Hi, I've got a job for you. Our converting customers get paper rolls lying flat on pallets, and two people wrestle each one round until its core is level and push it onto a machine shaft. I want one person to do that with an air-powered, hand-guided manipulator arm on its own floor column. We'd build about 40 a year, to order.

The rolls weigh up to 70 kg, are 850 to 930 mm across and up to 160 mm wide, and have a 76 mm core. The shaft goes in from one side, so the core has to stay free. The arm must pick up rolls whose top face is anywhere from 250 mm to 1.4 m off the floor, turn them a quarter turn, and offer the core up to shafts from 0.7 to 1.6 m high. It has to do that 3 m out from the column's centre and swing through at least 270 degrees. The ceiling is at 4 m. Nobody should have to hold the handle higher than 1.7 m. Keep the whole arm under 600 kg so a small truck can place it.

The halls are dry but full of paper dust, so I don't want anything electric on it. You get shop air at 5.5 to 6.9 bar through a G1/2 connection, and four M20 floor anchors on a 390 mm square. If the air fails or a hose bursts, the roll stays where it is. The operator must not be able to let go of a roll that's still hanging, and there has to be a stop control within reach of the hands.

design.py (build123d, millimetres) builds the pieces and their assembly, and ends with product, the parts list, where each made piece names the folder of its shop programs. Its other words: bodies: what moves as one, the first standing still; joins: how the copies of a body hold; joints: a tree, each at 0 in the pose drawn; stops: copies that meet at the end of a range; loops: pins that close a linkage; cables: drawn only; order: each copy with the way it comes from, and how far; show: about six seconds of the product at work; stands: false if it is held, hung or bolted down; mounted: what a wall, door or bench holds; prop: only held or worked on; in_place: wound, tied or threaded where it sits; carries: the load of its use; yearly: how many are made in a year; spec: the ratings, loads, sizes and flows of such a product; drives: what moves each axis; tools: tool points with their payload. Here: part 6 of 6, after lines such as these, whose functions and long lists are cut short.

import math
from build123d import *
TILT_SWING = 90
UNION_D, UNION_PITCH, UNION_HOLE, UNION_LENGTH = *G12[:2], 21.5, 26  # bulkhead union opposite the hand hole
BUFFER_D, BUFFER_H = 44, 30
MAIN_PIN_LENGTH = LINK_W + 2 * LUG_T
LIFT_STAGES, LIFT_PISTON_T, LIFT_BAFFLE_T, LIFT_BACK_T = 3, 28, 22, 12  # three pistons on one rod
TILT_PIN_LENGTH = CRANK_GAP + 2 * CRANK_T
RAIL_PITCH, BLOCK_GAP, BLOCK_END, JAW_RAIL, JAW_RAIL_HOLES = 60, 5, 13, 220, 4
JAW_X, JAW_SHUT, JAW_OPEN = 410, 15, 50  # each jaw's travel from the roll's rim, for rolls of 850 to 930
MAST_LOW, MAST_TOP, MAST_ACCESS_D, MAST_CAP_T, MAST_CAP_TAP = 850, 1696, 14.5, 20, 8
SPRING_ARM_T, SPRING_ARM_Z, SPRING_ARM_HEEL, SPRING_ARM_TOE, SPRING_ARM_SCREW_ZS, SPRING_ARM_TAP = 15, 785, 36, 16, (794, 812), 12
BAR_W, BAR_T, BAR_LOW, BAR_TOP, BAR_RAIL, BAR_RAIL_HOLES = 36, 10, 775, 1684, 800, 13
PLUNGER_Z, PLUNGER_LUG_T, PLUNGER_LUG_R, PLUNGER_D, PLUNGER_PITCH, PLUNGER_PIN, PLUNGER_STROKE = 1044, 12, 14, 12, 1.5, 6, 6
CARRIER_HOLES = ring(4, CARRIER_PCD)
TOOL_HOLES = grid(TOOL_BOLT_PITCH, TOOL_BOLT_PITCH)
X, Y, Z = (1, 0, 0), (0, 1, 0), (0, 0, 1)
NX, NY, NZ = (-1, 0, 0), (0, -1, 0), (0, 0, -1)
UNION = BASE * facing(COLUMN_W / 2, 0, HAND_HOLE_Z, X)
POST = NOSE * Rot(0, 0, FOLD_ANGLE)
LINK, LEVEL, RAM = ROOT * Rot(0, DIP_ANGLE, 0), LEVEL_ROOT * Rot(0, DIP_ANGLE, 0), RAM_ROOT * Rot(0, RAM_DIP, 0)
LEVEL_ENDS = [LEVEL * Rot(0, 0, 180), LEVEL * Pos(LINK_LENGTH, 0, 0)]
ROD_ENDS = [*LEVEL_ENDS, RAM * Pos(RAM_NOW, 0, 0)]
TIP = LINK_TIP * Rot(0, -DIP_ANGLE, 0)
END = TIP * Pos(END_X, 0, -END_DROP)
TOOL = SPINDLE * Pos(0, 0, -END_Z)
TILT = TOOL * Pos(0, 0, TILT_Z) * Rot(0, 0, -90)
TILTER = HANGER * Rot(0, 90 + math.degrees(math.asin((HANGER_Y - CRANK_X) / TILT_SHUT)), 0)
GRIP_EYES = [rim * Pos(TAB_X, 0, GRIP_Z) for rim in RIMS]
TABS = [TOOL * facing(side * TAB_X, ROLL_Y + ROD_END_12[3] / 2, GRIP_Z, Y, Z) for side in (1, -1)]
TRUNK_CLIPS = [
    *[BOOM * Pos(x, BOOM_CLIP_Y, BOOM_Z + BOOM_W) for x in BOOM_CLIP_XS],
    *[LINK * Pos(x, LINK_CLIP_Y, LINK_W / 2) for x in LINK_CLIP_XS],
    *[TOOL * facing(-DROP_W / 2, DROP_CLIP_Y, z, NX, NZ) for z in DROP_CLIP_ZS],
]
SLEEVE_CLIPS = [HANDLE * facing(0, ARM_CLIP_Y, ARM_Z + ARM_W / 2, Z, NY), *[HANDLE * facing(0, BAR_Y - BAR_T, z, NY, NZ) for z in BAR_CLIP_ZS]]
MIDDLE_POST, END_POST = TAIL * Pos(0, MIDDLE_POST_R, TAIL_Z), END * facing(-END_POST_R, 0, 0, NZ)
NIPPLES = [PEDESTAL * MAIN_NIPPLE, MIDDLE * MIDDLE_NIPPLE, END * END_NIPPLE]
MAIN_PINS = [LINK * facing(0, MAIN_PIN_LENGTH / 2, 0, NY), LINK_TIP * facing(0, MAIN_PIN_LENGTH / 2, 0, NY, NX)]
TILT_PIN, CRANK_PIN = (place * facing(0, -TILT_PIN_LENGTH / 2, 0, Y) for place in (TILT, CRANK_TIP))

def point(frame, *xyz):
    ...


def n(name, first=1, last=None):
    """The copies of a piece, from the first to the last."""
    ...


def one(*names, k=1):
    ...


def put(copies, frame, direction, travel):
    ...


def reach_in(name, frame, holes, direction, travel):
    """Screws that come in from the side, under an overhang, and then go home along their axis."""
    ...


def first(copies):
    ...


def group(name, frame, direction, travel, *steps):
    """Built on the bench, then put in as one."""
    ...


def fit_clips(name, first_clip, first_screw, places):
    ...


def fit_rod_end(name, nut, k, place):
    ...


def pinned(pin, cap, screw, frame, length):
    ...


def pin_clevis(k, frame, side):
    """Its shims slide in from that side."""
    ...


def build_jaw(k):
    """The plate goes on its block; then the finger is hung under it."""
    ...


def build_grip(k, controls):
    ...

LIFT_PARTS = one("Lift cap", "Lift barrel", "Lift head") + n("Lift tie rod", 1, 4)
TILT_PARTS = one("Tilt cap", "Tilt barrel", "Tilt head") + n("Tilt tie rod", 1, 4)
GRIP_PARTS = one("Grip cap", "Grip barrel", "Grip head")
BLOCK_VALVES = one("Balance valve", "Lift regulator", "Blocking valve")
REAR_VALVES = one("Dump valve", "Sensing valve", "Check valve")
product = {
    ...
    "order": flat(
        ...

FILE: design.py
        group("main link", LINK, X, 120,
              first("Main link-1"), put("Link cap-1", LINK, NX, 20), put("Link cap-2", LINK, X, 20), put(n("Link cheek", 1) + n("Link cheek", 3), LINK, Y, 20),
              put(n("Link cheek", 2) + n("Link cheek", 4), LINK, NY, 20), put("Link pad-1", LINK, NZ, 20), put(n("Ram lug", 1, 2), LINK, NZ, 20), fit_clips("Trunk clip", 4, 4, TRUNK_CLIPS[3:5])),
        put(n("Shim", 1, 2), LINK, Z, 70), pinned("Main pin-1", "Pin cap-1", "Pin cap screw-1", MAIN_PINS[0], MAIN_PIN_LENGTH), put("Pin key-1", MAIN_PINS[0], NZ, 20),
        group("levelling link", LEVEL, X, 70,
              first("Levelling tube-1"),
              *[step for k, end in enumerate(LEVEL_ENDS, 1) for step in (put(n("Tube plug", k), end, X, 25), *fit_rod_end("Rod end", "Jam nut", k, end))]),
        pin_clevis(1, POST, Z),
        group("lift cylinder", RAM, NZ, 120,
              first(LIFT_PARTS + one("Lift rod")),
              group("lift back plate", RAM, NX, 20, first("Lift back plate-1"), put(n("Clevis lug", 5, 6), RAM, NX, 20)),
              put(n("Lift cylinder screw", 1, 4), RAM, NX, 40), put(n("Breather", 1, LIFT_STAGES), RAM, Y, 20), fit_rod_end("Rod end", "Jam nut", 3, ROD_ENDS[2]),
              group("valve block", RAM, Y, 20,
                    first("Valve block-1"), put(REAR_VALVES, RAM, NX, 20), put(one("Bleed valve", "Gallery plug"), RAM, X, 20), put("Reservoir-1", RAM, X, 20),
                    put(BLOCK_VALVES, RAM, Y, 10), put(n("Lift valve screw", 1, 6), RAM, Y, 50), put("Relief valve-1", RAM, Y, 20), put("Port seal-1", RAM, NY, 10)),
              put(n("Valve block screw", 1, 4), RAM, Y, 60)),
        pin_clevis(3, RAM, NZ), pin_clevis(4, LINK, NZ),
        group("end swivel", TIP, X, 120,
              first("End housing-1"), put(n("Housing saddle", 1, 2), END, NX, 40), put("Housing plate-1", END, NX, 20), put(n("Dowel", 1, 2), END, NX, 20),
              group("end plate", END, NX, 20, first("End plate-1"), put(n("Tip lug", 1, 2) + n("Clevis lug", 3, 4), END, NX, 20), put("Pivot bush-3", END, Y, 25), put("Pivot bush-4", END, NY, 25)),
              put(n("End screw", 1, 4), END, NX, 30),
              put(one("Swivel cup", "Swivel cone", k=3), END, Z, 60), put(one("Swivel cup", "Swivel cone", k=4), END, NZ, 50), put("Swivel seal-2", END, NZ, 20),
              put("Caliper bracket-1", END, NZ, 20), put(n("Bracket screw", 1, 2), END, NZ, 25), put("Grease nipple-3", NIPPLES[2], Z, 15),
              group("stop post", END_POST, Z, 20, first("Short stop post-1"), put("Buffer-1", END_POST, Z, BUFFER_H + 5)), put("Post screw-1", END_POST, Z, 80),
              group("drop tube", END, NZ, 270,
                    first("Drop tube-1"), put("Disc carrier-1", TOOL, Z, 60), put("End spindle-1", TOOL, Z, 30), put("Tool flange-1", TOOL, NZ, 20),
                    put("End disc-1", TOOL, Z, 330), group("disc ring", TOOL, Z, 330, first("Disc ring-1"), put("Stop lug-1", TOOL, Z, 20)), reach_in("Disc screw", TOOL, CARRIER_HOLES, NZ, 25),
                    put(one("Tilt valve", "Grip valve", "Manifold"), TOOL, NY, 20), put(n("Valve screw", 1, 4) + n("Manifold screw", 1, 2), TOOL, NY, 40),
                    put(one("Release timer", "Interlock valve"), TOOL, Y, 20), put(n("Valve screw", 5, 8), TOOL, Y, 40), fit_clips("Trunk clip", 6, 6, TRUNK_CLIPS[5:])),
              put("Swivel lock nut-2", END, Z, 40), put("Lid-1", END, Z, 20), put(n("Lid screw", 1, 4), END, Z, 40),
              put("Caliper-3", END, X, 50), put(n("Short spacer", 3, 4), END, X, 50), put(n("End caliper screw", 1, 2), END, NZ, 100), put(n("Caliper nut", 1, 2), END, Z, 15)),
        put(n("Shim", 3, 4), LINK, Z, 70), pinned("Main pin-2", "Pin cap-2", "Pin cap screw-2", MAIN_PINS[1], MAIN_PIN_LENGTH), put("Pin key-2", MAIN_PINS[1], NZ, 20),
        pin_clevis(2, TIP, Z),
        group("stem", TOOL, NZ, 30,
              first("Stem-1"), put("Stem flange-1", TOOL, Z, 20), put("Hanger eye-1", TOOL, NY, 20), put("Stem lug-1", TILT, Y, 20), put("Stem lug-2", TILT, NY, 20),
              put("Inner arm-1", TOOL, NX, 20), put("Outer arm-1", TOOL, NY, 50), put("Arm plate-1", TOOL, NY, 20),
              put("Pivot bush-5", TILT, Y, 25), put("Pivot bush-6", TILT, NY, 25), put("Eye bush-2", TILT, Y, 35), put(n("Dowel", 3, 4), TOOL, Z, 20),
              put("Run valve-1", TOOL, X, 20), put(n("Valve screw", 9, 10), TOOL, X, 40), put(one("Regulator", "Regulator knob"), TOOL, Y, 20), put(n("Regulator screw", 1, 2), TOOL, Y, 50),
              fit_clips("Sleeve clip", 1, 8, SLEEVE_CLIPS[:1])),
        reach_in("Tool washer", TOOL, TOOL_HOLES, Z, 5), reach_in("Tool screw", TOOL, TOOL_HOLES, Z, 30),
        group("gripper", TOOL, NZ, 100,
              first("Beam-1"), put("Beam seat-1", TOOL, Z, 20), put("Hub block-1", TOOL, NZ, 20), put("Beam end-1", TOOL, X, 20), put("Beam end-2", TOOL, NX, 20),
              group("crank", TOOL, Z, 20, first("Crank plate-1"), put(n("Crank cheek", 1, 2), TOOL, Z, 20)), put(n("Seat screw", 1, 4), TOOL, Z, 25),
              put(n("Jaw rail", 1, 2), TOOL, NZ, 20), put(n("Jaw rail screw", 1, 8), TOOL, NZ, 35), put("Jaw block-1", TOOL, NX, 200), put("Jaw block-2", TOOL, X, 200),
              put(n("Roll rest", 1, 2) + n("Feeler valve"), TOOL, Y, 20), put(n("Rest screw", 1, 4) + n("Feeler screw", 1, 2), TOOL, Y, 30), build_jaw(1), build_jaw(2),
              group("grip cylinder", TOOL, Z, 100, first(GRIP_PARTS + one("Grip rod")), put("Rod extension-1", TOOL, NX, 25), put(n("Holding valve", 1, 2), TOOL, Z, 20),
                    *[fit_rod_end("Grip eye", "Grip eye nut", k, eye) for k, eye in enumerate(GRIP_EYES, 1)]),
              put(n("Grip eye screw", 1, 2), TOOL, Y, 50), reach_in("Tab nut", TABS[0], [(1, 0)] * 2, NZ, 15),
              put("Centring washer-1", TOOL, NZ, 10), group("centring disc", TOOL, NZ, 30, first("Centring disc-1"), put("Centring bush-1", TOOL, NZ, 30)), put("Centring screw-1", TOOL, NZ, 50),
              put(n("Centring link", 1, 2), TOOL, NZ, 20), put(n("Link screw", 1, 4), TOOL, NZ, 25)),
        put(n("Shim", 5, 6), TOOL, Y, 70), put(n("Shim", 7, 8), TOOL, Y, 70),
        pinned("Tilt pin-1", "Pin cap-3", "Pin cap screw-3", TILT_PIN, TILT_PIN_LENGTH), put("Pin key-3", TILT_PIN, NZ, 20),
        group("tilt cylinder", TOOL, NY, 120,
              first(TILT_PARTS + one("Tilt rod")),
              group("tilt back plate", TILTER, NX, 20, first("Tilt back plate-1"), put(n("Tilt lug", 1, 2), TILTER, NX, 20)),
              put(n("Tilt cylinder screw", 1, 4), TILTER, NX, 30), put(n("Throttle", 1, 2), TILTER, Y, 20),
              put("Tilt stud-1", TILTER, X, 25), group("tilt eye", TILTER, X, 25, first("Tilt eye-1"), put("Eye bush-3", TILTER, Y, 35))),
        pin_clevis(5, TOOL, NY),
        put(n("Crank spacer", 1, 2), TOOL, NY, 60), pinned("Crank pin-1", "Keeper-6", "Keeper screw-6", CRANK_PIN, TILT_PIN_LENGTH),
        group("mast", TOOL, NY, 30, first("Mast-1"), put("Mast plate-1", TOOL, Y, 20), put("Manifold-2", TOOL, X, 20), put(n("Manifold screw", 3, 4), TOOL, X, 35)),
        put(n("Mast screw", 1, 4), TOOL, NY, 25),
        group("handle", TOOL, NY, 30,
              first("Slide bar-1"), put(one("Panel", "Neck"), TOOL, NY, 20), put("Neck end-1", TOOL, NY, 20),
              put("Handle rail-1", TOOL, Y, 20), put(n("Rail screw", 1, BAR_RAIL_HOLES), TOOL, Y, 30), put("Handle block-2", TOOL, NZ, 190), put("Handle block-1", TOOL, NZ, 100),
              *[group(f"bar stop {k}", TOOL, Y, 40, first(n("Bar stop", k)), put(n("Bar pad", k), TOOL, side, 10)) for k, side in ((1, Z), (2, NZ))], put(n("Bar stop screw", 1, 4), TOOL, Y, 35),
              put("Spring arm-1", TOOL, Y, 20), put(n("Spring arm screw", 1, 2), TOOL, NY, 30),
              group("block plate", TOOL, Y, 80, first("Block plate-1"), put("Plunger lug-1", TOOL, NX, 20)), put(n("Block screw", 1, 8), TOOL, Y, 25), put(one("Plunger", "Plunger pin"), TOOL, NX, 35),
              put(one("Regulator", "Regulator knob", k=2), TOOL, NY, 20), put("Tube terminal-1", TOOL, NY, 20), put(n("Regulator screw", 3, 4) + n("Terminal screw", 1, 2), TOOL, NY, 50),
              put(one("Brake switch", "Start button"), TOOL, NY, 35), put(n("Switch nut", 1, 2), TOOL, Y, 30), fit_clips("Sleeve clip", 2, 9, SLEEVE_CLIPS[1:]),
              group("handlebar", TOOL, NY, 30, first("Handlebar-1"), put("Bar clamp-1", TOOL, X, 160), put("Cross pin-3", TOOL, NY, 45),
                    build_grip(1, n("Button", 1, 3) + one("Stop button")), build_grip(2, n("Button", 4, 7))),
              put(n("Bar clamp screw", 1, 2), TOOL, NY, 55)),
        put(n("Block plate screw", 1, 2), TOOL, Y, 60),
        group("gas spring", TOOL, Z, MAST_TOP - SPRING_ARM_Z, first(one("Spring barrel", "Spring rod")), put("Mast cap-1", TOOL, Z, 20)),
        put("Mast cap screw-1", TOOL, X, 20), put("Mast cap screw-2", TOOL, NX, 20),
        put(one("Line cock", "Line elbow"), TOOL, X, 30), {"put": n("Cable tie", 1, 2), "in_place": "tied"},
        put("Paper roll-1", TOOL, NZ, 100),
    ),
    "show": [
        {"move": {"grip": JAW_OPEN}, "seconds": 0.5},
        {"move": {"grip": 0, "index pin": PLUNGER_STROKE}, "seconds": 0.5},
        {"move": {"lift": 32, "handle height": 8 * RAIL_PITCH}, "seconds": 1.5},
        {"move": {"tilt": TILT_SWING, "end swivel": -40, "index pin": 0}, "seconds": 1.5},
        {"move": {"main swivel": 30, "middle swivel": -50, "end swivel": 30}, "seconds": 1.5},
        {"move": {"lift": 16}, "seconds": 1},
    ],
    "carries": [{"on": n("Jaw finger", 1, 2), "newtons": 690}],
    "stands": False,
    "mounted": one("Base plate") + n("Anchor bolt", 1, 4),
    "spec": {
        "grams": 465000,
        "mates": [["Base plate-1", "holes 390"], ["Filter regulator-1", "G1/2"]],
        "flows": [{"of": "air", "bar": 6.9, "in": point(UNION, 0, 0, 9), "out": point(UNION, 0, 0, 3 - UNION_LENGTH), "bore": 10}],
    },
}
